We sell toys online, and our next one is a voice-controlled robot for ages five and up that looks like a football until it wakes. A touch, a clap or a spoken command makes it open within a second, at least 30 mm taller and 40 mm wider, with a face that lights up. Then it drives, spins on the spot, sings, repeats what it hears and turns away from furniture. I want 0.2 m/s on a hard floor, and it has to get over a 2 mm mat edge. Plan for 100,000 a year.

It ships shut, in a carton 125 mm inside each way, and weighs under 400 g with cells. Couriers will drop that carton from 0.8 m. Most returns come from children forcing things, so pushing the open toy shut by hand must not break it. It takes the EN 71-1 compression load of 110 N on top, and anything that sticks out when open takes 20 N at its tip. Power is three AAA cells, 4.5 V, about 3 W in play for twenty minutes. The cell compartment must need a tool, as the electric toy standard asks, and cells put in backwards must do no harm.

The factory price should stay under 12 dollars, batteries excluded. Our maker is an ordinary toy plant: a toolroom, presses for hard and soft plastics, die casting, sheet-metal stamping, blow moulding, painting and printing, sewing, board assembly and a packing line. Around it are the usual suppliers of springs, turned parts, wire goods, fasteners, small motors, speakers and cable sets. Tell me early if a target fights the price.

# The design

**What the ball must do, and what is done to it**

The carton sets the ball. I take 110 mm across, standing 113 mm high on its wheels. Everything that opens must vanish into that outline.

Three loads matter. The opening motion lifts shell, boards, speaker and cells, about 2 N. A child can put 110 N on top at any point of the stroke, and 20 N on the tip of an open part. The drop comes with the toy shut.

**Getting taller and wider with one motor**

A lift alone could give the 30 mm. With a crank that means a throw of 15 mm and a disc about 37 mm across, while the rails that guide the ball leave 32.7 mm between them. So the ball rises 21 mm on a column, and a crest on its head tilts up 40 degrees for the rest. Two side flaps swing out 30 and 36 degrees for the width.

Separate motors for flaps and crest would add three drives and their wiring, which the price does not allow. Instead the rise works everything. Torsion springs open the flaps, and the column's roof lifts their arms to shut them as the ball sinks. A hand that squeezes the flaps meets only springs. A link from column to crest pulls the crest up.

I considered a lead screw for the lift. It must reverse, and it jams at an end if a switch fails. A crank turns one way for ever, and its dead centres are the ends of the stroke.

**Lifting 2 N, and surviving 110 N**

The crank's pin runs in a level slot of the carrier inside the ball. With guide friction and the crest's link I allow 3.2 N, so the crank needs 3.2 N x 10.5 mm = 34 mN m; the drive is rated at 55. A size 130 motor drives through a worm and two spur stages: 16 x 35/9 x 41/9 = 283:1. At 190 degrees a second the stroke takes 0.86 s.

The pin pulls about 30 mm ahead of the weight, so the carrier wants to tilt. Two fins above the column's roof keep about 45 mm of guided length when open. The side force is then 2 x 30 / 45 = 1.3 N; without fins only 28 mm would guide, and it would be 2.1 N. The guides are greased.

A worm as shallow as this cannot be driven backwards, so a hand on the ball would break teeth. The last gear therefore drives through a spring-loaded disc that slips at about 0.1 N m. The crank parks 20 degrees short of the top, where its arm is 10.5 x sin 20 = 3.6 mm. The ball gives way at 0.1 / 0.0036 = 28 N and sinks onto the column's step. With 110 N applied 10 mm behind the centre, the two rear feet take 81 N: 81 / (2 x 4 x 1.6) = 6 MPa.

If the child pushes just as the crank passes the top, the clutch cannot help. The 6 mm pin then carries 110 N at 1.9 mm from its disc, about 10 MPa, which acetal bears.

Shut, the crank stops about 4 degrees from the bottom. Its arm there is 0.73 mm, so pulling the ball open takes 0.1 / 0.00073 = 137 N. That helps to keep it shut in a dropped carton.

**Flaps that get bent**

20 N at 69 mm from the hinge, against a stop at 13.9 mm, puts 100 N on the stop pin. A hardened 2 mm dowel held at one end sees 100 x 2.8 / 0.785 = 357 MPa, which is safe. The rear half of the carrier backs it up, but loosely. Alone, the ABS post round the pin sees 920 / 9.2 = 100 MPa at its root, so it needs a brace.

Hinge and stop pins are pressed into the front half. The rear half has one round seat and one slot for the hinge pins, because two mouldings never shrink alike over 70 mm. The stop pins' seats are looser still.

**Driving from under a ball**

Spinning on the spot asks for two driven wheels. N20 motors with ready gearboxes are about 24 mm long each, so two end to end need 48 mm, and there are 45.8 mm between the wheels. I use bare 15 mm motors back to back, above the axle, with three stages of 35/9 below them: 59:1. A 28 mm wheel at 183 rpm gives 0.27 m/s.

The third support is a 9 mm roller. A swivelling one would follow turns freely, but it adds an upright pivot with its bearing. A fixed fork costs less, and I accept that the roller skids in turns.

The open toy is top-heavy: I estimate its centre of mass 69 mm up and 6 mm ahead of the axle. It tips backwards above 9.8 x 6 / 69 = 0.85 m/s2, so the controller ramps the wheels over 0.4 s, or 0.67 m/s2. A skid under the tail, 2.2 mm off the floor, catches a shove.

**Materials and moulds at 100,000 a year**

Nearly everything is injection moulded. Structure and skin are ABS, with walls mostly 1.2 to 1.8 mm and 0.6 to 1 degree of draft on deep faces. Visor, eye rings and crest lens are polycarbonate. The shells split front and rear, so each pulls straight off its core.

Gears are acetal against nylon, except where two cluster gears meet. The price shapes the gearing: one cluster gear serves five places, and both halves of the wheel gearbox come from one mould. Plain pins and axles are steel wire; springs are coiled.

**Ears, voice and supply**

The microphone sits in a silicone boot behind the visor, and the speaker behind slots in the back. Infrared pairs look forwards and backwards. Two transistors, back to back in the plus lead, block reversed cells, and a resettable fuse holds 1.1 A. Motors, switches, speaker, microphone, infrared parts and dowels are bought.

Two leads, five wires and four, cross from the moving ball to the base in slack bows. All seven sockets on the main board differ, so each plug fits snugly only in its own.

**Putting it together and opening it again**

The wheel gearbox and the lift gearing are built separately and screwed to the deck; then the column is closed and the cap goes on. The front carrier, with main board and crest, is set on the column. Flaps, rear carrier and rear shell follow. Every lead is plugged while the board lies open, and the front shell goes on last. Four 20 mm screws from behind hold both shells, so service starts with those.

**Check against the brief**

- Carton, 125 mm: met, 113 mm high and about 110 mm wide and deep.
- Mass, 400 g: met by estimate. I specified 265 g with cells, but adding up the pieces gives about 325 g. That overrun is a weak spot, as the lift carries much of it: with all 60 g, the crank needs 3.8 x 10.5 = 40 mN m of its 55.
- Taller by 30 mm: met, about 39 mm where the crank parks, 36 mm with the longest link.
- Wider by 40 mm: met, 160 mm against 110 mm.
- Opening in a second: to be tested. It takes 0.86 s at 190 degrees a second, which leaves little for load and tired cells. At 4.5 V the motor idles at 198, so below 3.7 V it fails even unloaded: the gearing must be quicker.
- Speed, 0.2 m/s: to be tested. It is 0.27 m/s with hardly any load on fresh cells, and less on tired ones.
- Spinning: to be tested. Two independent wheels do it, but turns are timed without encoders and will drift.
- Mat edge, 2 mm: to be tested. The clearances allow it, but each wheel needs 3.2 x 7.2 / 2 = 11.5 mN m, above the rated 10 and below the peak of 40. There the wheels bear 7.2 mm ahead of the axle, past the centre of mass at 6, so the toy rocks onto its skid; the axle must move back.
- Compression and pushing shut: the pin, feet and clutch work out; the whole toy is to be tested.
- 20 N at a tip: the flaps' stop pins hold, but their posts need a brace; the moulded parts and the crest are to be tested. Forced past its stop, the crest's lever sees 20 x 41 x 8.9 / 11.1 / 14.6 = 45 MPa, about ABS's yield, and must be thicker.
- Drop, 0.8 m: to be tested.
- Twenty minutes at 3 W: 0.67 A for 0.33 h is 0.22 Ah; to be tested.
- Tool for the cells: met, by a captive screw.
- Reversed cells: blocked by the circuit; to be tested. One reversed alone still leaves 1.5 V forwards; the current through it must be worked out.
- Voice, touch, lit face and obstacle sensing: to be tested.
- Price: not costed; quotes must show before tooling which target fights it. One motor for three motions, shared gears and case halves, the fixed roller and the missing encoders serve it.

Nothing is sealed, so hair and dust can reach the axles.

design.py (build123d, millimetres) builds the pieces and their assembly, and ends with product, the parts list, where each made piece names the folder of its shop programs. Its other words: bodies: what moves as one, the first standing still; joins: how the copies of a body hold; joints: a tree, each at 0 in the pose drawn; holds_by: the pair that keeps a setting, or hand, or load; stops: copies that meet at the end of a range; loops: pins that close a linkage; couples: gears, screws, belts and cables; followers: pushed along until they touch; rolls: how it runs on the floor; springs: their two ends; cables: drawn only; order: each copy with the way it comes from, and how far; show: about six seconds of the product at work; along: threaded on before the wire is fixed; yearly: how many are made in a year; spec: the ratings, loads, sizes and flows of such a product; drives: what moves each axis. Part 1 of 4:

FILE: design.py
"""Football voice robot: a ball on two wheels that rises on a column, spreads two flaps and lifts its crest."""

from dataclasses import dataclass
from functools import cache
from math import acos, asin, atan2, cos, degrees, hypot, pi, radians, sin, sqrt, tan

from build123d import *


# ---------------------------------------------------------------- moulding and screws
DRAFT = 1
LONG_DRAFT = 0.6  # on deep walls and on faces that guide
RIB = 1.3
PLATE = 1.6
SCREW_D = 2  # pan-head tapping screws for plastics
SCREW_HEAD_D, SCREW_HEAD_H = 3.8, 1.66
PILOT_D, CLEAR_D, BOSS_D, WELL_D = 1.6, 2.2, 4.2, 4.2
PRESS = 0.02  # on the diameter, for pins and shafts that are knurled, or shut in between two blind holes
LEAD_IN = 0.3  # the chamfer on a bore that a shaft is pressed into

# ---------------------------------------------------------------- bought units
# brushed DC motor, size 130
MOTOR_D = 20.1  # can diameter
MOTOR_FLATS = [15.1]  # thickness over the can's flats; none if it is round
MOTOR_BODY = 25  # length of the can and its end cap
MOTOR_CAP = 5  # length of the end cap
MOTOR_TABS = 3  # length of the terminals behind it
MOTOR_SHAFT = 2  # shaft diameter, under its knurl
MOTOR_SHAFT_L = 9  # shaft's end from the front
MOTOR_BOSS = 6.1  # boss round the shaft, diameter
MOTOR_BOSS_H = 1.6  # boss height
MOTOR_SCREWS = []  # threads in the front from the middle, along x; none if it is clamped
MOTOR_THREAD = 0  # their thread
MOTOR_VENTS = []  # cooling windows in the can, height; none if closed

# leaf switch, normally open; y runs along its blades from their root, and x the way they are pressed
LIMIT_L, LIMIT_W, LIMIT_T = 5.5, 3.8, 4.2  # the block
LIMIT_EAR, LIMIT_EAR_T, LIMIT_PEG, LIMIT_PEG_D = (-3.4, -LIMIT_L / 2), 1.5, (0.7, -LIMIT_L / 2), 1.4
LIMIT_STRIP, LIMIT_WIDE, LIMIT_REACH, LIMIT_LEAF = 0.15, 2.5, 18.5, 17  # the blades' section, and the length of each
LIMIT_CONTACT, LIMIT_CONTACT_D, LIMIT_CONTACT_H, LIMIT_GAP = 16, 1.2, 0.1, 1
LIMIT_PITCH = LIMIT_STRIP + 2 * LIMIT_CONTACT_H + LIMIT_GAP
LIMIT_TAGS, LIMIT_TAG_L = (-0.3, 1.7), 2.5

# 100 nF ceramic capacitors across the motors' tags
CAPACITOR_D, CAPACITOR_L, CAPACITOR_H, CAPACITOR_LEAD = 2.3, 3.8, 3, 0.45


@dataclass(frozen=True)
class Series:
    """A family of keyed plugs, and their side-entry sockets for surface mounting."""
    name: str
    pitch: float
    margin: float  # the plug's width beyond its row of poles
    thick: float
    length: float
    deep: float  # the socket's depth and height
    high: float

    def width(self, poles):
        return (poles - 1) * self.pitch + self.margin


ZH, PH = Series("ZH", 1.5, 3, 2.4, 4.8, 6, 3.7), Series("PH", 2, 3.8, 4.2, 6.8, 7.6, 5.5)  # JST
PLUG_OUT, PLUG_KEY, PLUG_GRIP = 1.2, 0.35, 0.04  # how far a plug stands out of its socket, the height of its key, and the interference on its width

# electret microphone
MIC_D = 6  # diameter of the can
MIC_H = 2.7  # height of the can, without terminals and cloth (0.2)
MIC_FELT = 4.4  # diameter of the dust cloth
MIC_PORT = 0.8  # sound hole under the cloth
MIC_PITCH = 2.2  # between the terminals
MIC_PAD = 1.3  # solder pad
MIC_PAD_T = 0.2  # how far the solder stands out behind
MIC_PIN_D = 0.4  # pin diameter (a capsule without pins: within the solder)
MIC_PIN_L = 0.2  # how far the pins stand out behind (without pins: the solder's height)

# loudspeaker
SPEAKER_D = 28  # outside diameter
SPEAKER_H = 5  # depth over all
SPEAKER_RIM = 2  # width of the gasket on the rim
SPEAKER_RIM_H = 0.6  # gasket thickness
SPEAKER_TRAY = 2.6  # basket depth, rim to floor
SPEAKER_FLOOR = 22  # diameter of the basket's floor
SPEAKER_CUP = 13.5  # magnet cup diameter
SPEAKER_VENT = 2.2  # vents in the floor

# ---------------------------------------------------------------- the ball; sizes on it are from its centre
BALL_R = 55
WALL = 1.8
ROOM_R = BALL_R - WALL
CLOSED_Z = 58  # the centre above the floor
LIFT = 21
OPEN_Z = CLOSED_Z + LIFT
SEAM_W, SEAM_DEEP = 1.3, 0.3  # moulded seams between the ball's panels
BROW, TEMPLE, CROWN, CHEEK = (11.1, 36.3), (21.1, 17.5), (29, 45.2), (21.7, -19.7)  # panel corners, x and z
SEAMS = [(BROW, (11.3, 46)), (BROW, TEMPLE), (TEMPLE, (43, 17.8)), (TEMPLE, (19, 14)), (CROWN, (11, 48.4)), (CROWN, (42.5, 27)),
         (CROWN, (29.4, 46.48)), (CHEEK, (15, -9)), (CHEEK, (43, -19.3)), (CHEEK, (11.5, -37)), ((43, -26.5), (31, -42.6))]
MOUTH_R, MOUTH_RUN = 32.4, 9.7  # the opening for the bottom cap: end radius, and half its straight length
LIP_FROM, LIP_ARC, LIP_H = 54, 18, 1.5
SEAT_X, SEAT_R, SEAT_RIM_X, SEAT_RIM_R = 39.3, 32.4, 42.05, 35.6  # flap seats
ARM_SLOT = [(2.8, 15.2), (2.9, 28), (11, 31.5)]  # y and z of the window for a flap's arm
SCALLOP_TOP = 37.5
SCALLOP_LEAN, SCALLOP_BEVEL = 30, [(51.8, 11.5), (53.3, 13.6)]  # the cone that bevels its edge: slope of the axis; distance along it, and radius

# ---------------------------------------------------------------- face
VISOR_TOP, VISOR_FOOT, VISOR_X = 16.3, -8.8, 28.7
VISOR_UPPER, VISOR_LOWER, VISOR_CORNER_R = (27.9, 10), (27.6, -4.2), 5.5
VISOR_WALL = 1.6
BEZEL_W, BEZEL_PROUD, BEZEL_EDGE_R = 2.4, 0.3, 0.3
FLANGE_W, FLANGE_T = 1.4, 1.2
FACE_BACK, FACE_FRONT = -39, -57
BEZEL_BACK_R = ROOM_R - FLANGE_T
VISOR_BACK_R = BEZEL_BACK_R - FLANGE_T
EYE_X, EYE_Z, EYE_OD, EYE_ID, EYE_GAP = 17.6, 3.6, 14.4, 11.3, 1.4
RING_BACK_R = BALL_R - VISOR_WALL - FLANGE_T
NOSE_Z, NOSE_D, NOSE_FLOOR, NOSE_BACK = -4.3, 4.8, -53.6, -52.5
IR_X, IR_Z, IR_SEAT = 4.7, -15.2, -47
IR_RECESS_W, IR_RECESS_SAG, IR_RECESS_DEEP, IR_RECESS_EDGE_R = 5.8, 0.9, 0.8, 0.4
EMITTER_PORT_D, RECEIVER_PORT_D = 4.6, 2.3
LAMP_D, LAMP_FLANGE_D, LAMP_FLANGE_T, LAMP_H, LAMP_LEADS, LAMP_PITCH = 3, 3.8, 1, 5.16, 4, 2.54  # T-1 package
MASK_FRONT, MASK_BACK, MASK_X, MASK_PILOT = -41.5, -40.2, 26.5, 5.3
MASK_SCREWS = [(-12, 23.5), (12, 23.5), (-13, -16), (13, -16)]
EYE_BOARD_W, EYE_BOARD_H, EYE_BOARD_T = 50, 21, 0.8
EYE_BOARD_SCREWS = [(-4.5, 9), (4.5, 9)]
MIC_BACK = -45.5
BOOT_D, BOOT_NOSE_D, BOOT_BORE, BOOT_SHOULDER, BOOT_SQUEEZE = 7.6, 4.6, 2, -49.5, 0.5

# ---------------------------------------------------------------- back of the ball
CELL_D, CELL_L, CELL_PITCH = 10.3, 44.3, 10.9  # IEC LR03 (AAA)
BAY_Z, BAY_X, BAY_HALF, BAY_FLOOR = -8, 24.3, 16.4, 28.9
CELL_Y = BAY_FLOOR + CELL_D / 2
DOOR_X, DOOR_HALF, DOOR_T, DOOR_GAP = 27, 18.2, 1.6, 0.2
DOOR_SCREW, DOOR_SEAT = (30.5, BAY_Z), 41.5
TONGUE_W, TONGUE_L = 8, 2.5
DOOR_SCREW_L, DOOR_NECK_D, DOOR_NECK_L, DOOR_HOLE_D = 8, 1.5, 4.8, 1.7  # the M2 thread is turned through the door once, and then stays in it
INSERT_D, INSERT_L, INSERT_Y = 3, 3, DOOR_SEAT - DOOR_NECK_L
RIBBON_W, RIBBON_T, RIBBON_TAB = 8, 0.15, 14  # it lifts the cells out
STRIP, CONTACT_W, CONTACT_H, TAIL_W, TAIL_L = 0.3, 9, 9.6, 3.2, 5.5
CONTACT_R, TAIL_HOLE, TAIL_HOLE_Y, TAIL_BEND_R, BAY_FLOOR_T = 0.5, 1, 1.5 - TAIL_L, 0.3, 1.5
CELL_SPRING_D, CELL_SPRING_WIRE, CELL_SPRING_FREE = 6, 0.5, 7
CELL_SPRING_L = 2 * (BAY_X - STRIP) - CELL_L
SPEAKER_RIM_T, SPEAKER_Z, SPEAKER_Y = SPEAKER_RIM_H + 0.5, 26, 32.5
VENT_W, VENT_PITCH, VENTS, VENT_R = 1.8, 3.3, 7, 11.5
CLAMP_SCREWS = [(-18.2, 30), (18.2, 30)]
CLAMP_BACK = 30
REAR_IR = [((21.5, 16), 42), ((21.5, 22.5), 39.5)]  # emitter and receiver: x and z, y of the seat
SWITCH_AT, SWITCH_FACE = (-21.5, 19.5), 41.5
SWITCH_L, SWITCH_W, SWITCH_H, SWITCH_LEVER, SWITCH_TRAVEL, SWITCH_PINS = 8.6, 4.4, 4.5, 4, 2, 3.2

# ---------------------------------------------------------------- flaps
FLAP_R, FLAP_WALL, FLAP_EDGE_R, SKIRT_X = 33.7, 1.6, 1.5, 41
PANEL_R = 24  # the six-sided panel on each flap
LINER_X, LINER_R, LINER_T, LINER_RIM_R, LINER_GAP = 39.7, 31.5, 1.4, 32.2, 0.25
LINER_RIB, LINER_RIB_Y, LINER_RIB_H = 1.2, 1.7, 8  # under the skin they carry the arm's moment to the screws
FLAP_SCREW_R, FLAP_SCREW_SEAT = 17, 42.6
FLAP_HINGE = (35, 35.5)  # x and z
LEFT_SWING, RIGHT_SWING = 30, 36  # the left flap is at +x; each has its own stop pin
ARM_T, KNUCKLE_D, KNUCKLE_L = 4.2, 5.2, 9
ARM_TIP, ARM_TIP_D = (7, 25.1), 3  # the column's roof lifts it to shut the flap
ARM_HEEL, ARM_TOE = (25, 27.5), (7.2, 23.65)  # the edge between them lands on the stop pin
ARM = [(40.5, 16), ARM_HEEL, ARM_TOE, (6.1, 26.25), (14, 32.5), (27, 38), (35, 37.5), (38.5, 31.5), (40.5, 29)]
ARM_PEG_R, ARM_PEG_ANGLE, PEG_D = 7, 235, 2.4
HINGE_PIN_D, HINGE_PIN_L, HINGE_PIN_Y, PIN_BOSS_D = 2, 20, -11.5, 4.6  # ISO 8734, for hinge and stop
TORSION_LEG, TORSION_REST = 9, 6.5  # a spring's leg, and where it lies on its fixed rest


@dataclass(frozen=True)
class Torsion:
    wire: float
    r: float
    turns: int
    v: float  # between the legs, with the ball open
    free: float  # how far it is wound up there

    @property
    def pitch(self):
        return self.wire + 0.05

    @property
    def wrap(self):
        return 360 * self.turns + 180 - self.v

    @property
    def length(self):
        return self.pitch * self.wrap / 360


FLAP_SPRING = Torsion(0.5, 1.6, 6, 55, 66)  # it opens the flap with three times the moment of its weight
CREST_SPRING = Torsion(0.4, 1.5, 4, 35, 62)  # it shuts the crest

# ---------------------------------------------------------------- crest; its pieces have z through its middle and y toward its tail
CREST_LEAN, CREST_SWING = 18, 40
CREST_NOSE, CREST_HALF, CREST_TAIL, CREST_TAIL_HALF = -20.2, 12.3, 22.4, 9.7
CREST_WALL, CREST_GAP, CREST_NOSE_GAP = 1.4, 0.45, 3
SLIT_FROM, SLIT_TO, SLIT_W, LENS_EDGE_R = -8.9, 7.2, 3.2, 0.6
CREST_FLOOR_R, CREST_BODY_FROM, TUB_WALL = 47.6, -12.2, 1.2
CREST_SCREWS = [(-7.3, 0), (7.3, 0)]
CREST_BOARD_W, CREST_BOARD_L, CREST_BOARD_T, CREST_BOARD_Z = 7, 17, 0.8, 49.4
FOIL_W, FOIL_L, FOIL_T, FOIL_LEAN, FOIL_R = 11, 8, 0.1, 14.5, 53
CREST_HINGE = (-32, 38.7)  # y and z from the ball's centre
CREST_KNUCKLE_D, CREST_NECK_W, CREST_PIN_L = 4.4, 8, 20
CHEEK_T, CHEEK_R, CHEEK_BORE = 3.1, 2.5, 2.15  # the two bearings of that pin
CREST_LEDGE_W, CREST_LEDGE_Y, CREST_TUB_TO = 10, 4.2, 19.3  # the shut crest's tail lies on a ledge of the rear shell
LEVER_R, LEVER_ANGLE, LEVER_W, LEVER_X = 8, -122, 5, (-1.25, 2.25)
TOE_T, TOE_Z, TOE_WALL, CREST_OVER = 2.1, 25.6, 27.6, 1.5  # so many degrees past open, the lever's toe lands on the carrier's wall
LINK_D, LINK_WIRE, LINK_X, LINK_ANCHOR_Y = 2.6, 0.5, -2.7, 3.5
LINK_SLOT = 1.2  # lost motion in the link's long loop, so that the crest shuts on its ledge and not on the link
RIVET_D, RIVET_HEAD_D, RIVET_HEAD_H, LINK_PIN_L, LINK_PIN_X = 1.5, 2.6, 0.6, 9, LINK_X - LINK_WIRE - 0.1
SLEEVE_X, SLEEVE_W, SLEEVE_H, SLEEVE_L, SLEEVE_WALL = -5.7, 3, 1.2, 3.5, 0.25  # round the three wires

# ---------------------------------------------------------------- base; heights are from the floor
CAP_R, CAP_WALL, CAP_BLEND = 31.8, 1.6, 1.5
DECK_Z, DECK_T, DECK_FLAT, DECK_RISE = 22, 2, 29.5, 19  # underside, thickness, half its level length, slope of its ends
DECK_TOP = DECK_Z + DECK_T
DECK_EDGE_R, REBATE_H, REBATE_DEEP, REBATES = 0.5, 0.9, 0.8, [(-25, -15.8), (-8.5, 8.5), (15.8, 25)]  # under its front rim, from x to x
LUG_X, LUG_Y, LUG_D, LUG_TOP, LUG_RUN = 11.4, 35, 6.2, 28.4, 3
LUG_FOOT, LUG_SEAT = 23.1, 25.1
WHEEL_X, WHEEL_Y, WHEEL_D, WHEEL_W = 25.15, 8, 28, 4.5
AXLE_Z = WHEEL_D / 2
TREADS, TREAD_D, TREAD_DEEP = 28, 1.8, 0.55
HUB_D, HUB_RIDGE, TYRE_STRETCH = 23, 0.5, 0.6
TROUGH_R, WHEEL_GAP = 12.2, 0.6
SKID_Y, SKID_L, SKID_T, SKID_CLEAR = 32, 7, 2, 2.2  # the roller climbs 3 before the skid lands
CASTER_Y, ROLLER_D, ROLLER_W, ROLLER_PIN_L = -33.8, 9, 2.8, 7.4
FORK_W, FORK_DEEP, FORK_SLOT, FORK_CROTCH, FORK_TOE, FORK_TOE_R = 7, 7, 3.2, 11.2, 2.1, 3.2
NOTCH_W = 8.6
FORK_SHOULDER, FORK_FLANGE_W, FORK_FLANGE_T = 18.6, 11.2, 1.4
COLUMN_X, COLUMN_FRONT, COLUMN_CORNER_R = 25.4, 26, 4
COLUMN_BACK, COLUMN_TOP, STEP_BACK = 22, 81.5, 26.5
STEP_X, STEP_FRONT, STEP_BOW, STEP_CORNER_R, STEP_TOP = 25.8, 29, 2.6, 7, 32.5
HOUSING_X, HOUSING_TOP, HOUSING_R, HOUSING_FRONT, HOUSING_BACK = 29.3, 31.5, 2.5, 12, 21
GUIDE_X, GUIDE_T = 27.6, 3
GUIDE_EDGE = {-1: -GUIDE_T / 2 - 0.55, 1: GUIDE_T / 2 + 0.25}  # the carrier's halves on either side of the guides
RAIL_X, RAIL_PLAY = 17, 0.2  # two rails bear on the column's front; rails, guides, side walls and the crank's slot and journal are greased
FIN_T, FIN_TOP, FIN_LAND, FIN_END = 2.5, 99, 2.5, -3.5  # fins carry the rails' way on above the roof, so that the open ball is guided over 45
COLUMN_FEET = [(-14, -23.2), (14, -23.2), (-11, 22.9), (11, 22.9)]
COLUMN_SCREWS = [(-21.4, 77.5), (21.4, 77.5)]
COLUMN_WELLS = {-1: -8.5, 1: PLATE}  # where their wells end in each half
ANCHOR_T, ANCHOR_DEEP = 2.5, 6.5  # the lug for the crest's link
HARNESS_X, HARNESS_Y, HARNESS_W, HARNESS_DEEP = 12.3, -4.5, 5.4, 1.5  # the sleeves round the lift's and the wheels' lead in the column's roof

# ---------------------------------------------------------------- gearing, all module 0.5
MODULE, PRESSURE, BACKLASH, SHIFT, ADDENDUM = 0.5, 20, 0.04, 0.3, 0.9
PINION_Z, WHEEL_Z, WORM_WHEEL_Z, CRANK_GEAR_Z = 9, 35, 16, 41
FACE_W, PINION_W, NUB_H, NUB_D = 2.5, 3.8, 0.2, 3.4
GATE_R, WORM_WHEEL_GATE_R, DIMPLE_D, WORM_WHEEL_DIMPLE_D, DIMPLE_DEEP = 5, 2.5, 2.4, 1.4, 0.4  # each gear's gate lies sunk in its web
SHAFT_D, SHAFT_PLAY, CROSS_SHAFT_L, LIFT_SHAFT_L = 1.5, 0.1, 42, 16
STAGE = MODULE * (PINION_Z + WHEEL_Z) / 2
STAGE_RATIO = WHEEL_Z / PINION_Z

# wheel gearbox, from the middle of the axle
CASE_X, CASE_R, CASE_WALL, CASE_SIDE, CASE_TOP = 22.2, 10.65, 1.2, 1.8, 41
CASE_WEB_X, CASE_SCREW_X, CASE_SCREW_Z = 9.1, 3.6, (3, STAGE * 3 / 2)
CASE_EAR_X, CASE_EAR_Y, CASE_EAR_W, CASE_EAR_T = 17.5, 13, 7, 2  # four ears, out by the wheels
LEAD_NOTCH = 2.2
FIRST_X, SECOND_X, AXLE_GEAR_X = 20.1, 16.6, 10.1  # the gears' ends
AXLE_D, AXLE_FROM, AXLE_L, AXLE_GEAR_L = 2, 7.6, 18.6, 3.5
N20_D, N20_FLATS, N20_L, N20_FACE_X, N20_SHAFT_D, N20_SHAFT_L, N20_BOSS_D, N20_BOSS_H = 12, 10, 15, 16.2, 1, 4, 4, 0.7
N20_CRADLES, MOTOR_PINION_X, MOTOR_PINION_W = (5, 12), 17.1, 3.1
N20_TAG, N20_TAG_W, N20_TAG_L = (1.3, 4.2), 1.5, 1.3

# lift gearbox, x and z
CRANK = (0, 68)
THROW, CRANK_D, CRANK_T, CRANK_PIN_D, CRANK_PIN_L, CRANK_HUB_D = LIFT / 2, 28.4, 2.2, 6, 3.3, 6
CRANK_PIN_CORE, CRANK_PIN_FILLET, CRANK_SLEEVE_D = 2.4, 0.4, 4.6
WORM_X, WORM_PITCH_D, WORM_L, WORM_TURNS, WORM_END, WORM_WHEEL_W = 11.5, 6, 7, 3, 1.5, 3
IDLER = (WORM_X, CRANK[1] - sqrt((MODULE * (PINION_Z + CRANK_GEAR_Z) / 2) ** 2 - WORM_X ** 2))
WORM_WHEEL = (WORM_X, IDLER[1] - STAGE)
MOTOR_X, MOTOR_Y, MOTOR_Z = 6, -16.5, WORM_WHEEL[1] - (MODULE * WORM_WHEEL_Z + WORM_PITCH_D) / 2
MOTOR_CRADLES = (-11, 1.5)
LIFT_GEARS_Y, CRANK_GEAR_Y = -21.7, -17.8  # front ends of the two cluster gears, and of the crank's gear
COVER_Y, COVER_T = MOTOR_Y + MOTOR_FLATS[0] / 2, 1.4
COVER_SCREWS = [(-10, 57.9), (13.5, 75.4), (WORM_X + WORM_L / 2 + WORM_END + 2.5, MOTOR_Z), (-7, 29.4)]  # the third one's post keeps the worm on its shaft
COVER = [(-20.5, 33), (-10, 26.5), (-4.2, 26.5), (1, 33), (22.6, 40), (22.6, 70), (17, 73), (17, 79.3), (-16.5, 79.3), (-16.5, 73), (-20.5, 70.5)]
CRANK_SHAFT_D, CRANK_SHAFT_L, CRANK_SHAFT_Y, CRANK_Y = 3, 24, -COLUMN_FRONT - 1.3, -COLUMN_FRONT - 0.3
SHAFT_FLAT = 0.5  # it keys crank, clutch disc and cam to each other
CLUTCH_D, CLUTCH_T, CLUTCH_HUB_D = 16.4, 1.6, 5.6
CLUTCH_POSTS, CLUTCH_POST_R, CLUTCH_HOLE_D, CLUTCH_POST_H, CLUTCH_POST_SLOPE = 6, 6.5, 1.9, 0.6, 40
CLUTCH_SPRING_D, CLUTCH_SPRING_WIRE, CLUTCH_SPRING_L, CLUTCH_SPRING_FREE = 6, 0.6, 4.6, 8.4  # 10.3 N: greased, the gear holds 0.1 N m
CAM_Y, CAM_R, CAM_THROW, CAM_NOSE_R, CAM_T, CAM_JOURNAL_D, CAM_JOURNAL_L = -9.5, 3.7, 5.5, 1.2, 3, 6.4, 3.2
CAM_LAG = 46  # its nose behind the crank's pin
# The cam shuts each switch and then presses its contacts 2 further. The open switch shuts 20 degrees before the top dead centre:
# the crank rests there, so that a push on the ball turns it and the clutch gives. The shut switch shuts 4 degrees before the bottom one.
LIMIT_WAYS, LIMIT_OFF, LIMIT_AT, LIMIT_TRAVEL = (106, 270), 4.1, 14, 13  # where each blade passes the axis, how far off, how far from its root; its range

# ---------------------------------------------------------------- shell carrier, from the ball's centre
CARRIER_X, CARRIER_FOOT, CARRIER_TOP, CARRIER_FRONT, CARRIER_BACK = COLUMN_X + 0.3, -25.2, 24, 29, COLUMN_BACK + 0.4
CARRIER_SCREW_X, JOINT_Z, EAR_X, EAR_Z, EAR_D = 31, (4.5, -12), 31.8, (14, -19.8), 6.6
TUBE_BORE, TUBE_D, TUBE_END, TUBE_STEP, TUBE_RUN, SADDLE_W = 4.6, 6.8, -18, 3.2, 2.8, 8.6  # the rear shell's screw tubes lie in saddles of the rear half, and end on sleeves of the front half
HINGE_PLAY, STOP_PLAY, SLOT_PLAY = 0.14, 0.35, 0.55  # at the mouths of the rear half's seats: round a hinge pin, round a stop pin, and along a slot
JOINT_CLEAR_D = 2.4  # ISO 273 medium, so that the hinge pins locate the rear half and the screws only clamp it
ARM_ROOM_Y, ARM_ROOM_Z = 9.2, 13
OUTRIGGER = [(25.9, 18.5), (32, 18.5), (37.1, 23.5), (37.1, 35.5), (32.5, 39), (13, 45), (13, 41), (25.9, 35)]  # it is braced on the tray and caged by the shell
TRAY_R, TRAY_T, TRAY_X, TRAY_GAP_X = 46.5, 1.4, 14, 7
WINDOW_TOP = 31  # the base's leads pass under the tray's corners
YOKE_Z, YOKE_X, YOKE_PLAY = CRANK[1] + THROW - OPEN_Z, 14, 0.2
BOARD_W, BOARD_H, BOARD_T, BOARD_Z, BOARD_Y, BOARD_INSET = 54, 39, 1, 2.5, -32.3, 3.2
BOARD_CORNER_R, CREST_BOARD_R = 3, 1
BOARD_SCREWS = [(i * (BOARD_W / 2 - BOARD_INSET), BOARD_Z + k * (BOARD_H / 2 - BOARD_INSET)) for i in (-1, 1) for k in (-1, 1)]
PLUG_TOP, PLUG_FOOT, PLUG_X = BOARD_Z + BOARD_H / 2, BOARD_Z - BOARD_H / 2, BOARD_W / 2
# Each lead's socket: series, poles, x and z of its mouth, and the way that this faces. No two have the same size.
SOCKETS = {"Battery": (PH, 2, (0.8 - PLUG_X, -6), 180), "Switch": (ZH, 2, (-PLUG_X, 2.5), 180), "Lift": (ZH, 5, (-14.5, PLUG_TOP), 90), "Crest": (ZH, 3, (-3.9, PLUG_TOP), 90),
           "Face": (ZH, 8, (0, PLUG_FOOT), 270), "Back": (ZH, 6, (PLUG_X, -3.5), 0), "Wheel": (ZH, 4, (HARNESS_X, PLUG_TOP), 90)}


# ================================================================ places worked out from the sizes
def polar(centre, radius, angle):
    return centre[0] + radius * cos(radians(angle)), centre[1] + radius * sin(radians(angle))


def bearing(a, b):
    return degrees(atan2(b[1] - a[1], b[0] - a[0]))


def turned(point, centre, angle):
    return polar(centre, hypot(point[0] - centre[0], point[1] - centre[1]), bearing(centre, point) + angle)


def leg_on_peg(spring, peg_r, peg_angle, peg_d, hand):
    """The direction of a torsion spring's first (hand -1) or second (hand 1) leg when it lies on a peg."""
    return peg_angle - hand * degrees(asin((spring.r + (spring.wire + peg_d) / 2) / peg_r))


def spring_rest(spring, hinge, leg, hand):
    """The middle of the fixed peg on which that leg lies."""
    return polar(polar(hinge, TORSION_REST, leg), spring.r + (spring.wire + PEG_D) / 2, leg + hand * 90)


SWING = {1: LEFT_SWING, -1: RIGHT_SWING}
FLAP_LEG = {side: leg_on_peg(FLAP_SPRING, ARM_PEG_R, ARM_PEG_ANGLE + swing, PEG_D, 1) - FLAP_SPRING.v for side, swing in SWING.items()}
ARM_STOP = polar(polar(ARM_HEEL, 2.4, bearing(ARM_HEEL, ARM_TOE)), HINGE_PIN_D / 2, bearing(ARM_HEEL, ARM_TOE) + 90)
FLAP_HINGES = [(side * FLAP_HINGE[0], FLAP_HINGE[1]) for side in SWING]
FLAP_STOPS = [(side * x, z) for side, swing in SWING.items() for x, z in [turned(ARM_STOP, FLAP_HINGE, swing)]]
CREST_LEG = leg_on_peg(CREST_SPRING, LEVER_R, LEVER_ANGLE + CREST_SWING, RIVET_D, -1)
CREST_REST = spring_rest(CREST_SPRING, CREST_HINGE, CREST_LEG + CREST_SPRING.v, 1)
CREST_KNUCKLE_X = (0.1 - TRAY_GAP_X, TRAY_GAP_X - CREST_SPRING.length - CREST_SPRING.wire - 0.2)  # with its spring it fills the gap between the forks
LEVER_SHUT, LEVER_OPEN = polar(CREST_HINGE, LEVER_R, LEVER_ANGLE), polar(CREST_HINGE, LEVER_R, LEVER_ANGLE + CREST_SWING)
# The link is drawn at its least length, and may be 1 longer. Its anchor lies as far from the lever's eye when the ball is shut as when it is open.
ANCHOR_Z = CLOSED_Z + (LEVER_SHUT[1] + LEVER_OPEN[1] + LIFT) / 2 - ((LINK_ANCHOR_Y - LEVER_SHUT[0]) ** 2 - (LINK_ANCHOR_Y - LEVER_OPEN[0]) ** 2) / (2 * (LEVER_OPEN[1] + LIFT - LEVER_SHUT[1]))
LINK_L = hypot(LINK_ANCHOR_Y - LEVER_OPEN[0], ANCHOR_Z - OPEN_Z - LEVER_OPEN[1])
LUGS = [(i * LUG_X, k * LUG_Y) for i in (-1, 1) for k in (-1, 1)]
EARS = [(i * EAR_X, z) for i in (-1, 1) for z in EAR_Z]
JOINTS = [(i * CARRIER_SCREW_X, z) for i in (-1, 1) for z in JOINT_Z]
FLAP_SCREWS = [polar((0, 0), FLAP_SCREW_R, angle) for angle in (30, 150, 270)]
CASE_EARS = [(i * CASE_EAR_X, WHEEL_Y + k * CASE_EAR_Y) for i in (-1, 1) for k in (-1, 1)]
COLUMN_DEEP, STEP_DEEP, HOUSING_DEEP = {-1: COLUMN_FRONT, 1: COLUMN_BACK}, {-1: STEP_FRONT, 1: STEP_BACK}, {-1: HOUSING_FRONT, 1: HOUSING_BACK}
LIMIT_ROOTS = [polar(polar(CRANK, LIMIT_OFF, way), LIMIT_AT, way + 90) for way in LIMIT_WAYS]
LIMIT_SCREWS, LIMIT_PEGS = ([polar(polar(root, x, way), y, way - 90) for root, way in zip(LIMIT_ROOTS, LIMIT_WAYS)] for x, y in (LIMIT_EAR, LIMIT_PEG))
CAM_NOSE = polar((-LIMIT_OFF, LIMIT_AT), CAM_THROW, LIMIT_WAYS[0] - 90 - CAM_LAG)  # as the open switch sees it; it bends both blades by so many degrees:
LIMIT_PRESS = 90 - bearing((0, 0), CAM_NOSE) + degrees(asin(CAM_NOSE_R / hypot(*CAM_NOSE)))
LEAF_PRESS = LIMIT_PRESS - degrees(asin((LIMIT_GAP - LIMIT_PITCH * (1 - cos(radians(LIMIT_PRESS)))) / (LIMIT_CONTACT + LIMIT_CONTACT_D / 2)))
CELL_Z = [BAY_Z + k * CELL_PITCH for k in (-1, 0, 1)]
CREST_SCREW_SEAT = CREST_FLOOR_R + 0.6


# ================================================================ sketches and features
# A sketch for a feature along X lies in y and z, along Y in x and z, along Z in x and y.
WAYS = {"X": ((0, 1, 0), (0, 0, 1), (1, 0, 0)), "Y": ((1, 0, 0), (0, 0, 1), (0, 1, 0)), "Z": ((1, 0, 0), (0, 1, 0), (0, 0, 1))}


def rect(u0, u1, v0, v1, r=0):
    with BuildSketch() as sketch:
        with Locations(((u0 + u1) / 2, (v0 + v1) / 2)):
            Rectangle(abs(u1 - u0), abs(v1 - v0))
        if r:
            fillet(sketch.vertices(), r)
    return sketch.face()


def centred(at, w, h, r=0):
    return rect(at[0] - w / 2, at[0] + w / 2, at[1] - h / 2, at[1] + h / 2, r)


def disc(d, at=(0, 0)):
    with BuildSketch() as sketch:
        with Locations(at):
            Circle(d / 2)
    return sketch.face()


def discs(d, places):
    return [disc(d, at) for at in places]


def slot(a, b, d):
    with BuildSketch() as sketch:
        with Locations(((a[0] + b[0]) / 2, (a[1] + b[1]) / 2)):
            SlotCenterToCenter(hypot(b[0] - a[0], b[1] - a[1]), d, rotation=bearing(a, b))
    return sketch.face()


def outline(points, r=0):
    with BuildSketch() as sketch:
        with BuildLine():
            Polyline(*points, close=True)
        make_face()
        if r:
            fillet(sketch.vertices(), r)
    return sketch.face()


def grown(face, by):
    return Face(face.outer_wire().offset_2d(by, Kind.INTERSECTION)) if by else face


def prism(face, axis, start, end, taper=DRAFT):
    """The sketch drawn along an axis; it narrows from start to end by the taper, and widens if that is negative."""
    u, v, w = map(Vector, WAYS[axis])
    plane = Plane(w * start, u, w if end > start else -w)
    solid = Solid.extrude(face if plane.y_dir.dot(v) > 0 else face.mirror(Plane.XZ), (0, 0, abs(end - start)))
    if taper:
        solid = solid.draft([f for f in solid.faces() if abs(f.normal_at().Z) < 0.5], Plane.XY, taper)
    return solid.moved(plane.location)


def pad(faces, axis, start, end, taper=DRAFT, within=None, outside=None, mode=Mode.ADD):
    """Extrudes one sketch or several on the part that is being built, trimmed to what lies within one body and outside another."""
    solids = [prism(face, axis, start, end, taper) for face in (faces if isinstance(faces, list) else [faces])]
    if within:
        solids = [s for solid in solids for s in (solid & within).solids()]
    if outside:
        solids = [s for solid in solids for s in (solid - outside).solids()]
    add(solids, mode=mode)


def pocket(faces, axis, start, end, taper=DRAFT, within=None, outside=None):
    pad(faces, axis, start, end, taper, within, outside, Mode.SUBTRACT)


def holes(d, places, axis, start, end):
    pocket(discs(d, places), axis, start, end, 0)


def pilots(places, axis, start, end):
    """Drafted holes in which tapping screws cut their thread."""
    pocket(discs(PILOT_D + 0.1, places), axis, start, end, LONG_DRAFT)


def lead_in(part, end):
    """Chamfers the mouth of the bore at the part's lower (0) or upper (-1) end."""
    faces = part.faces().filter_by(Plane.XY).filter_by(lambda face: face.inner_wires()).group_by(Axis.Z)[end]
    chamfer(min(faces[0].inner_wires(), key=lambda wire: wire.bounding_box().center().length).edges(), LEAD_IN)


def trim(face, axis, start, end, taper=0):
    pad(face, axis, start, end, taper, mode=Mode.INTERSECT)


def ball(r, pole=(0, 1, 0), seam=(0, 0, -1), at=(0, 0, 0)):
    return Solid.make_sphere(r, Plane(at, seam, pole))


def face_ball(r):
    return ball(r, (0, 0, 1), (0, 1, 0))


def back_ball(r):
    return ball(r, (0, 0, 1), (0, -1, 0))


def turned_solid(points, axis=Axis.Z, plane=Plane.XZ, arc=360):
    return Solid.revolve(plane * outline(points), arc, axis)


def seam(a, b):
    """A V groove along the great circle between two points of the ball."""
    a, b = Vector(a).normalized(), Vector(b).normalized()
    normal, over = a.cross(b).normalized(), 0.25
    section = outline([(BALL_R - SEAM_DEEP, 0), (BALL_R + SEAM_DEEP, SEAM_W), (BALL_R + SEAM_DEEP, -SEAM_W)])
    plane = Plane((0, 0, 0), a, a.cross(normal))
    return Solid.revolve(plane * section, a.get_angle(b) + 2 * over, Axis((0, 0, 0), normal)).rotate(Axis((0, 0, 0), normal), -over)


@cache
def gear_outline(teeth, shift):
    """Involute teeth, one of them on +x."""
    pitch = MODULE * teeth / 2
    base, tip, root = pitch * cos(radians(PRESSURE)), pitch + MODULE * (ADDENDUM + shift), pitch - MODULE * (1.25 - shift)
    thick = MODULE * (pi / 2 + 2 * shift * tan(radians(PRESSURE))) - BACKLASH
    low = max(base, root)

    def half(r):
        slope = acos(min(base / r, 1))
        return degrees(thick / (2 * pitch) + tan(radians(PRESSURE)) - radians(PRESSURE) - tan(slope) + slope)

    def point(r, k, hand):
        return polar((0, 0), r, 360 * k / teeth + hand * half(r))

    edges = []
    for k in range(teeth):
        for hand in (-1, 1):
            edges.append(Edge.make_three_point_arc(*(point(r, k, hand) for r in (low, low + 0.4 * (tip - low), tip))))
            if low > root:
                edges.append(Edge.make_line(point(root, k, hand), point(low, k, hand)))
        edges += [Edge.make_line(point(tip, k, -1), point(tip, k, 1)), Edge.make_line(point(root, k, 1), point(root, k + 1, -1))]
    return Face(Wire(edges))


# ================================================================ shell
def visor_outline(grow=0):
    (ux, uz), (lx, lz) = VISOR_UPPER, VISOR_LOWER
    with BuildSketch() as sketch:
        with BuildLine():
            ThreePointArc((ux, uz), (0, VISOR_TOP), (-ux, uz))
            ThreePointArc((lx, lz), (0, VISOR_FOOT), (-lx, lz))
            for i in (-1, 1):
                ThreePointArc((i * ux, uz), (i * VISOR_X, EYE_Z), (i * lx, lz))
        make_face()
        fillet(sketch.vertices(), VISOR_CORNER_R)
    return grown(sketch.face(), grow)


def crest_outline(grow=0, nose=0):
    half, widest = CREST_HALF + grow, CREST_NOSE + CREST_HALF
    tail_half, tail = CREST_TAIL_HALF + grow, CREST_TAIL + grow
    with BuildSketch() as sketch:
        with BuildLine():
            ThreePointArc((-half, widest - nose), (0, widest - nose - half), (half, widest - nose))
            for i in (-1, 1):
                if nose:
                    Line((i * half, widest - nose), (i * half, widest))
                TangentArc((i * half, widest), (i * tail_half, tail), tangent=(0, 1))
            Line((-tail_half, tail), (tail_half, tail))
        make_face()
        fillet(sketch.vertices().group_by(Axis.Y)[-1], 2 + grow)
    return sketch.face()


def smile(grow=0):
    """The curved recess for the infrared pair."""
    with BuildSketch() as sketch:
        with BuildLine():
            arc = ThreePointArc((-IR_X, IR_Z - 0.4), (0, IR_Z - 0.4 - IR_RECESS_SAG), (IR_X, IR_Z - 0.4))
        SlotArc(arc, IR_RECESS_W + 2 * grow)
    return sketch.face()


def door_outline(grow=0):
    with BuildSketch() as sketch:
        add(centred((0, BAY_Z), 2 * DOOR_X, 2 * DOOR_HALF, 4))
        add(slot((DOOR_X - 5, BAY_Z), DOOR_SCREW, EAR_D + 0.4))
    return grown(sketch.face(), grow)


def leaning(x, side, slope):
    """A plane across x that leans by the draft, away from the shell's parting."""
    return Plane((x, 0, 0), z_dir=(1, -side * slope * tan(radians(LONG_DRAFT)), 0))


def shell_room(side):
    room = Solid.make_sphere(ROOM_R, Plane((0, 0, 0), (0, 0, -1), (0, side, 0)), 0, 90)
    room = room.split(leaning(SEAT_X - WALL, side, -1), Keep.BOTTOM)
    return room.split(leaning(WALL - SEAT_X, side, 1), Keep.TOP)


def shell_cutouts(side):
    """The two flap seats, the bevelled windows for their arms, and the opening for the bottom cap."""
    rim = SEAT_RIM_X - 0.1
    profile = [(SEAT_X - 1, 0), (SEAT_X - 1, SEAT_R - 1), (rim, SEAT_R + rim - SEAT_X), (SEAT_RIM_X, SEAT_RIM_R), (90, SEAT_RIM_R), (90, 0)]
    seat = turned_solid([(x, -side * r) for x, r in profile], Axis.X, Plane.XY).split(leaning(SEAT_X, side, 1), Keep.TOP)
    with BuildSketch() as window:
        with BuildLine():
            Polyline(*[(-y, z) for y, z in ARM_SLOT[::-1]], *ARM_SLOT)
            ThreePointArc(ARM_SLOT[-1], (0, SCALLOP_TOP), (-ARM_SLOT[-1][0], ARM_SLOT[-1][1]))
        make_face()
    arm = prism(window.face(), "X", FLAP_HINGE[0], 90, 0)
    (near, r0), (far, r1) = SCALLOP_BEVEL
    cone = turned_solid([(near, 0), (near, -side * r0), (2 * far - near, -side * (2 * r1 - r0)), (2 * far - near, 0)], Axis.X, Plane.XY).rotate(Axis.Y, -SCALLOP_LEAN)
    bevel = cone & prism(rect(-20, 20, ARM_SLOT[1][1], 60), "X", 0, 90, 0)
    with BuildSketch() as mouth:
        with BuildLine():
            for k in (-1, 1):
                ThreePointArc((-MOUTH_R, k * MOUTH_RUN), (0, k * (MOUTH_RUN + MOUTH_R)), (MOUTH_R, k * MOUTH_RUN))
                Polyline((k * MOUTH_R, -MOUTH_RUN), (k * (MOUTH_R + 0.15), 0), (k * MOUTH_R, MOUTH_RUN))
        make_face()
    return [*[body for cutout in (seat, arm, bevel) for body in (cutout, cutout.mirror(Plane.YZ))], prism(mouth.face(), "Z", -25, -90, 0)]


def crest_opening():
    return prism(crest_outline(CREST_GAP, CREST_NOSE_GAP - CREST_GAP), "Z", 42, 70, 0).rotate(Axis.X, CREST_LEAN)


def half_shell(side):
    """What the front (side -1) and the rear (side 1) shell have in common."""
    def on_ball(i, point):
        return i * point[0], side * sqrt(BALL_R ** 2 - point[0] ** 2 - point[1] ** 2), point[1]

    with BuildPart() as shell:
        add(Solid.make_sphere(BALL_R, Plane((0, 0, 0), (0, 0, -1), (0, side, 0)), 0, 90))
        grooves = [seam(on_ball(i, a), on_ball(i, b)) for i in (-1, 1) for a, b in SEAMS]
        add(grooves + [seam(on_ball(-1, BROW), on_ball(1, BROW))], mode=Mode.SUBTRACT)
        add(shell_room(side), mode=Mode.SUBTRACT)
        for cutout in shell_cutouts(side) + [crest_opening()]:
            add(cutout, mode=Mode.SUBTRACT)
    return shell.part


def lamp_socket(at, seat, side, port_d):
    """A tube for a 3 mm infrared part, whose flange sits at seat."""
    pad(disc(max(port_d, LAMP_D) + 2, at), "Y", side * seat, side * BALL_R, -DRAFT, within=ball(ROOM_R + 0.6))
    pocket(disc(LAMP_D + 0.14, at), "Y", side * seat, side * (seat + LAMP_H - LAMP_FLANGE_T - 0.1), LONG_DRAFT)
    holes(port_d, [at], "Y", side * (seat + 3), side * BALL_R)


@cache
def make_front_shell():
    wall = ball(ROOM_R + 0.6)
    carrier = -CARRIER_FRONT - PLATE
    with BuildPart() as shell:
        add(half_shell(-1))
        pocket(visor_outline(BEZEL_W + 0.1), "Y", FACE_BACK, FACE_FRONT)
        pad(smile(1), "Y", -48, FACE_FRONT, 0, within=wall, outside=ball(ROOM_R - IR_RECESS_DEEP))
        lamp_socket((-IR_X, IR_Z), -IR_SEAT, -1, EMITTER_PORT_D)
        lamp_socket((IR_X, IR_Z), -IR_SEAT, -1, RECEIVER_PORT_D)
        pocket(smile(), "Y", -48, FACE_FRONT, 0, outside=ball(BALL_R - IR_RECESS_DEEP))
        fillet(shell.edges(Select.LAST).filter_by(lambda edge: (edge @ 0.5).length > BALL_R - 0.01), IR_RECESS_EDGE_R)
        pad(discs(BOSS_D, MASK_SCREWS), "Y", MASK_FRONT, -BALL_R, -DRAFT, within=wall)
        pilots(MASK_SCREWS, "Y", MASK_FRONT, MASK_FRONT - MASK_PILOT)
        pad(discs(BOSS_D, EARS), "Y", carrier, -BALL_R, -DRAFT, within=wall)
        pilots(EARS, "Y", carrier, carrier - 6.5)
        lip = turned_solid([(ROOM_R - 1.1, LIP_H), (ROOM_R - 0.15, LIP_H), (ROOM_R - 0.15, 0), (ROOM_R + 0.6, 0), (ROOM_R - 0.9, -12.5), (ROOM_R - 1.3, -12.5)],
                           -Axis.Y, Plane.XY, LIP_ARC)
        add([lip.rotate(-Axis.Y, start) for start in (LIP_FROM, 180 - LIP_FROM - LIP_ARC)])
    return shell.part


def tail_slots():
    """Where the four contact plates stand in the bay: (side, z of the plate's middle, z of its tails)."""
    low, middle, high = CELL_Z
    return [(-1, high, [high]), (1, low, [low]), (-1, (low + middle) / 2, [low, middle]), (1, (middle + high) / 2, [middle, high])]


def bay_outline(grow=0):
    return centred((0, BAY_Z), 2 * (BAY_X + grow), 2 * (BAY_HALF + grow), 0.5 + grow)


def tongue_outline(tip):
    return rect(tip, TONGUE_L - DOOR_X - 1, BAY_Z - TONGUE_W / 2, BAY_Z + TONGUE_W / 2)


def tongue_room():
    return centred((-DOOR_X, BAY_Z), 2 * TONGUE_L + 0.8, TONGUE_W + 0.6)


def switch_outline(grow):
    return centred(SWITCH_AT, SWITCH_W + 2 * grow, SWITCH_L + 2 * grow)


def tube_slots(d, run=TUBE_RUN):
    return [slot((x, z), (x * (EAR_X + run) / EAR_X, z), d) for x, z in EARS]

@cache
def make_rear_shell():
    wall, ledge = ball(ROOM_R + 0.6), BALL_R - DOOR_T
    with BuildPart() as shell:
        add(half_shell(1))
        # the ledge that takes a hand's press on the shut crest
        tail = turned((CREST_TAIL, sqrt((BALL_R - CREST_WALL) ** 2 - CREST_TAIL ** 2 - (CREST_LEDGE_W / 2) ** 2)), (0, 0), CREST_LEAN)
        pad(rect(-CREST_LEDGE_W / 2, CREST_LEDGE_W / 2, tail[1] - 1.6, tail[1] + 0.1), "Y", 16, CREST_LEDGE_Y, LONG_DRAFT, within=wall)
        # cell bay and the ledge of its door
        pad(door_outline(1.7), "Y", 30, BALL_R + 1, 0, within=wall, outside=ball(ledge - 1.5))
        pad(bay_outline(PLATE), "Y", BAY_FLOOR - BAY_FLOOR_T, BALL_R, -LONG_DRAFT, within=wall)
        pad(disc(2 * INSERT_D, DOOR_SCREW), "Y", DOOR_SEAT - DOOR_SCREW_L - 2, BALL_R, -DRAFT, within=wall)
        pad(disc(EAR_D + 2.4, DOOR_SCREW), "Y", DOOR_SEAT - 3, BALL_R, -DRAFT, within=wall)
        pocket(bay_outline(), "Y", BAY_FLOOR, BALL_R + 1, -LONG_DRAFT)
        pocket(door_outline(DOOR_GAP), "Y", 30, BALL_R + 1, 0, outside=ball(ledge))
        pocket(disc(EAR_D + 0.1, DOOR_SCREW), "Y", DOOR_SEAT - 1.5, BALL_R, -DRAFT)
        pocket(disc(INSERT_D + 0.4, DOOR_SCREW), "Y", INSERT_Y, DOOR_SEAT, -DRAFT)
        holes(INSERT_D, [DOOR_SCREW], "Y", INSERT_Y, INSERT_Y - INSERT_L)
        holes(CLEAR_D, [DOOR_SCREW], "Y", INSERT_Y, DOOR_SEAT - DOOR_SCREW_L - 0.8)
        pocket(tongue_room(), "Y", 41, BALL_R, 0, within=ball(ledge))
        pad([centred((i * 12.5, BAY_Z + k * CELL_PITCH / 2), 15, RIB) for i in (-1, 1) for k in (-1, 1)], "Y", BAY_FLOOR, BAY_FLOOR + 2.5)
        pocket(centred((0, BAY_Z), RIBBON_W + 1, 2 * BAY_HALF), "Y", BAY_FLOOR, BAY_FLOOR - RIBBON_T, 0)
        tails = [centred((i * (BAY_X - STRIP / 2 - 0.05), z), STRIP + 0.1, TAIL_W + 0.15) for i, _, places in tail_slots() for z in places]
        pocket(tails, "Y", BAY_FLOOR - 2, BAY_FLOOR, 0)
        # speaker chamber and vents
        pad(disc(SPEAKER_D, (0, SPEAKER_Z)), "Y", SPEAKER_Y, BALL_R, -DRAFT, within=wall, outside=prism(door_outline(DOOR_GAP + 0.3), "Y", 30, 60, 0))
        pocket(disc(SPEAKER_D - 3, (0, SPEAKER_Z)), "Y", SPEAKER_Y, BALL_R, within=ball(ROOM_R))
        rows = [(k - (VENTS - 1) / 2) * VENT_PITCH for k in range(VENTS)]
        reach = [sqrt(VENT_R ** 2 - z ** 2) - VENT_W for z in rows]
        pocket([slot((-x, SPEAKER_Z + z), (x, SPEAKER_Z + z), VENT_W) for x, z in zip(reach, rows)], "Y", SPEAKER_Y + 1, BALL_R, 0)
        pad(discs(BOSS_D, CLAMP_SCREWS), "Y", SPEAKER_Y, BALL_R, -DRAFT, within=wall)
        pilots(CLAMP_SCREWS, "Y", SPEAKER_Y, SPEAKER_Y + 7)
        # power switch, in a sunk panel
        pad(switch_outline(RIB + 1.2), "Y", SWITCH_FACE, BALL_R, -DRAFT, within=wall)
        pad(switch_outline(RIB), "Y", SWITCH_FACE - SWITCH_H + 0.8, BALL_R, -DRAFT, within=wall)
        pocket(switch_outline(0.03), "Y", SWITCH_FACE, SWITCH_FACE - SWITCH_H, -LONG_DRAFT)
        pocket(centred(SWITCH_AT, SWITCH_W + 2.6, SWITCH_L + 2, 2.5), "Y", SWITCH_FACE + 1.2, BALL_R, -DRAFT)
        pocket(centred(SWITCH_AT, 2.5, 3 + SWITCH_TRAVEL), "Y", SWITCH_FACE - 1, BALL_R, 0)
        for at, seat in REAR_IR:
            lamp_socket(at, seat, 1, LAMP_D + 0.05)
        # tubes of the four screws that draw both shells onto the carrier; beside a flap's seat each widens into that wall
        pad(discs(TUBE_D, EARS), "Y", TUBE_END, BALL_R, -LONG_DRAFT, within=wall)
        beside_seats = wall & prism(centred((0, 0), 2 * SEAT_X - WALL - 0.6, 80), "Y", TUBE_STEP, BALL_R, 0)
        pad(tube_slots(TUBE_D, 2 * TUBE_RUN), "Y", TUBE_END, BALL_R, -LONG_DRAFT, within=beside_seats)
        pocket(discs(TUBE_BORE, EARS), "Y", TUBE_END + PLATE, BALL_R, -LONG_DRAFT)
        pocket(tube_slots(TUBE_BORE), "Y", TUBE_END + PLATE, BALL_R, -LONG_DRAFT, within=prism(centred((0, 0), 90, 90), "Y", TUBE_STEP + PLATE, BALL_R, 0))
        holes(CLEAR_D, EARS, "Y", TUBE_END, TUBE_END + PLATE)
    return shell.part


@cache
def make_battery_door():
    inside = BALL_R - DOOR_T
    with BuildPart() as door:
        pad(door_outline(), "Y", 30, BALL_R + 1, 0, within=back_ball(BALL_R), outside=back_ball(inside + 0.05))
        pad(tongue_outline(0.1 - DOOR_X), "Y", 38, BALL_R, 0, within=back_ball(inside + 0.6), outside=back_ball(inside - 1))
        pad(tongue_outline(-DOOR_X - TONGUE_L), "Y", 38, BALL_R, 0, within=back_ball(inside - 0.15), outside=back_ball(inside - 1.3))
        pad([centred((x, BAY_Z), 1.1, 2 * CELL_PITCH + 4) for x in (-15, 15)], "Y", CELL_Y + CELL_D / 2 + 0.4, BALL_R, -LONG_DRAFT, within=back_ball(inside + 0.6))
        pad(disc(EAR_D - 0.2, DOOR_SCREW), "Y", DOOR_SEAT - 1.5, BALL_R, -DRAFT, within=back_ball(inside + 0.6))
        pocket(disc(WELL_D, DOOR_SCREW), "Y", DOOR_SEAT, BALL_R, -DRAFT)
        holes(DOOR_HOLE_D, [DOOR_SCREW], "Y", DOOR_SEAT - 2, DOOR_SEAT)
    return door.part


@cache
def make_speaker_clamp():
    at, front = (0, SPEAKER_Z), SPEAKER_Y
    with BuildPart() as clamp:
        pad(disc(SPEAKER_D + 2.4, at), "Y", CLAMP_BACK, front, 0)
        pad([slot((x * 0.7, z), (x, z), 5) for x, z in CLAMP_SCREWS], "Y", CLAMP_BACK, front, 0)
        holes(SPEAKER_D + 0.2, [at], "Y", front - SPEAKER_RIM_T, front)
        holes(SPEAKER_D - 3.8, [at], "Y", CLAMP_BACK, front)
        holes(CLEAR_D, CLAMP_SCREWS, "Y", CLAMP_BACK, front)
    return clamp.part


def contact_outline(poles):
    """A contact plate in the flat: one tail under each pole, the bay's floor at y = 0."""
    half = (CONTACT_W + (poles - 1) * CELL_PITCH) / 2
    points = [(half, 0), (half, CONTACT_H), (-half, CONTACT_H), (-half, 0)]
    for x in pole_places(poles):
        points += [(x - TAIL_W / 2, 0), (x - TAIL_W / 2, -TAIL_L), (x + TAIL_W / 2, -TAIL_L), (x + TAIL_W / 2, 0)]
    return points


def pole_places(poles):
    return [(k - (poles - 1) / 2) * CELL_PITCH for k in range(poles)]


def flat_contact(poles):
    with BuildPart() as plate:
        pad(outline(contact_outline(poles)), "Z", 0, STRIP, 0)
        fillet([e for e in plate.edges().filter_by(Axis.Z) if abs(e.center().Y) > 1], CONTACT_R)
        holes(TAIL_HOLE, [(x, TAIL_HOLE_Y) for x in pole_places(poles)], "Z", 0, STRIP)
    return plate.part


def contact(poles):
    """As fitted: its tails are bent over behind the bay's floor."""
    flat, bend = flat_contact(poles), Axis((0, -BAY_FLOOR_T, -TAIL_BEND_R), (1, 0, 0))
    allowance = pi / 2 * (TAIL_BEND_R + STRIP / 2)
    ends = flat & prism(rect(-20, 20, -10, -BAY_FLOOR_T - allowance), "Z", -1, 1, 0)
    with BuildPart() as plate:
        add(flat)
        trim(rect(-20, 20, -BAY_FLOOR_T, 20), "Z", -1, 1)
        revolve(plate.faces().group_by(Axis.Y)[0], bend, 90)
        add([end.moved(Pos(0, allowance, 0)).rotate(bend, 90) for end in ends.solids()])
    return plate.part


def make_end_contact():
    return contact(1)


def make_bridge_contact():
    return contact(2)


def coil(d, wire, length):
    with BuildPart() as spring:
        pad(disc(d), "Z", 0, length, 0)
        holes(d - 2 * wire, [(0, 0)], "Z", 0, length)
    return spring.part


def make_cell_spring():
    return coil(CELL_SPRING_D, CELL_SPRING_WIRE, CELL_SPRING_L)


# ================================================================ face
@cache
def make_bezel():
    with BuildPart() as bezel:
        pad(visor_outline(BEZEL_W), "Y", FACE_BACK, FACE_FRONT, within=face_ball(BALL_R + BEZEL_PROUD))
        pocket(visor_outline(0.08), "Y", FACE_BACK, FACE_FRONT)
        fillet(bezel.faces().filter_by(GeomType.SPHERE)[0].edges(), BEZEL_EDGE_R)
        clear_of_lamps = prism(rect(-9.5, 9.5, -20, 0), "Y", FACE_BACK, FACE_FRONT, 0)
        pad(visor_outline(BEZEL_W + FLANGE_W), "Y", FACE_BACK, FACE_FRONT, within=face_ball(ROOM_R - 0.02), outside=clear_of_lamps)
        add(face_ball(BEZEL_BACK_R), mode=Mode.SUBTRACT)
        pocket(visor_outline(0.08), "Y", FACE_BACK, FACE_FRONT)
    return bezel.part


def eye_arcs(side, play=0):
    with BuildSketch() as sketch:
        with Locations((side * EYE_X, EYE_Z)):
            Circle(EYE_OD / 2 + play)
            Circle(EYE_ID / 2 - play, mode=Mode.SUBTRACT)
            Rectangle(2 * EYE_OD, EYE_GAP - 2 * play, mode=Mode.SUBTRACT)
    return list(sketch.faces())


@cache
def make_visor():
    nose = (0, NOSE_Z)
    with BuildPart() as visor:
        pad(visor_outline(), "Y", FACE_BACK, FACE_FRONT, within=face_ball(BALL_R))
        pad(visor_outline(FLANGE_W), "Y", FACE_BACK, FACE_FRONT, within=face_ball(BEZEL_BACK_R - 0.02))
        add(face_ball(VISOR_BACK_R), mode=Mode.SUBTRACT)
        pocket(visor_outline(-1.3), "Y", FACE_BACK, FACE_FRONT, within=face_ball(BALL_R - VISOR_WALL))
        pad(disc(NOSE_D + 2.2, nose), "Y", NOSE_BACK, FACE_FRONT, -DRAFT, within=face_ball(BALL_R - 0.6))
        pocket(disc(NOSE_D, nose), "Y", NOSE_FLOOR, FACE_FRONT, -DRAFT)
        holes(1.2, [nose], "Y", NOSE_BACK, NOSE_FLOOR)  # sound port
        pocket(eye_arcs(-1, 0.06) + eye_arcs(1, 0.06), "Y", -45, FACE_FRONT, 0)
    return visor.part


@cache
def make_left_eye_ring():
    at = (EYE_X, EYE_Z)
    with BuildPart() as ring:
        pad(disc(EYE_OD + 1.8, at), "Y", -45, FACE_FRONT, 0, within=face_ball(BALL_R - VISOR_WALL - 0.02))
        holes(EYE_ID - 1.8, [at], "Y", -45, FACE_FRONT)
        pad(eye_arcs(1), "Y", -45, FACE_FRONT, 0, within=face_ball(BALL_R))
        add(face_ball(RING_BACK_R), mode=Mode.SUBTRACT)
    return ring.part


@cache
def make_right_eye_ring():
    with BuildPart() as ring:
        add(mirror(make_left_eye_ring(), Plane.YZ, mode=Mode.PRIVATE))
    return ring.part


@cache
def make_eye_mask():
    eyes, nose = [(i * EYE_X, EYE_Z) for i in (-1, 1)], (0, NOSE_Z)
    behind_visor = face_ball(VISOR_BACK_R - 0.02)
    with BuildPart() as mask:
        pad(visor_outline(FLANGE_W - 0.2), "Y", MASK_BACK, FACE_FRONT, within=behind_visor)
        pocket(visor_outline(0), "Y", MASK_FRONT, FACE_FRONT, -DRAFT)
        trim(rect(-MASK_X, MASK_X, -30, 30), "Y", MASK_BACK, FACE_FRONT, DRAFT)
        pad([slot((x, z), (x, EYE_Z), 5.4) for x, z in MASK_SCREWS], "Y", MASK_BACK, MASK_FRONT, 0)
        pad(discs(EYE_OD + 2.3, eyes), "Y", MASK_FRONT, FACE_FRONT, within=face_ball(RING_BACK_R - 0.02))  # light wells
        pocket(discs(EYE_OD - 0.1, eyes), "Y", MASK_BACK, FACE_FRONT, -DRAFT)
        pad(disc(BOOT_D + 2.2, nose), "Y", MASK_FRONT, BOOT_SHOULDER + 0.8)
        pocket(disc(BOOT_D - 0.05, nose), "Y", MIC_BACK, FACE_FRONT, -LONG_DRAFT)
        pocket(disc(MIC_D - 0.6, nose), "Y", MASK_BACK, MIC_BACK, -DRAFT)
        pad(discs(BOSS_D, EYE_BOARD_SCREWS), "Y", MASK_FRONT, MASK_BACK - 6.8)
        pilots(EYE_BOARD_SCREWS, "Y", MASK_BACK, MASK_BACK - 5.8)
        holes(CLEAR_D, MASK_SCREWS, "Y", MASK_BACK, MASK_FRONT)
    return mask.part


@cache
def make_microphone_boot():
    shoulder, length, seat = MIC_BACK - BOOT_SHOULDER, MIC_BACK - NOSE_BACK + BOOT_SQUEEZE, MIC_H + 0.55
    with BuildPart() as boot:
        pad(disc(BOOT_D), "Z", 0, shoulder)
        pad(disc(BOOT_NOSE_D), "Z", shoulder, length)
        holes(MIC_D - 0.2, [(0, 0)], "Z", 0, seat)
        pocket(disc(BOOT_BORE), "Z", seat, length)
    return boot.part


def bare_board(w, h, t, r, places):
    with BuildPart() as board:
        pad(centred((0, 0), w, h, r), "Z", 0, t, 0)
        if places:
            holes(CLEAR_D, places, "Z", 0, t)
    return board.part


def make_main_board():
    return bare_board(BOARD_W, BOARD_H, BOARD_T, BOARD_CORNER_R, [(x, z - BOARD_Z) for x, z in BOARD_SCREWS])


def make_eye_board():
    return bare_board(EYE_BOARD_W, EYE_BOARD_H, EYE_BOARD_T, BOARD_CORNER_R, [(x, z - EYE_Z) for x, z in EYE_BOARD_SCREWS])


def make_crest_board():
    return bare_board(CREST_BOARD_W, CREST_BOARD_L, CREST_BOARD_T, CREST_BOARD_R, [])
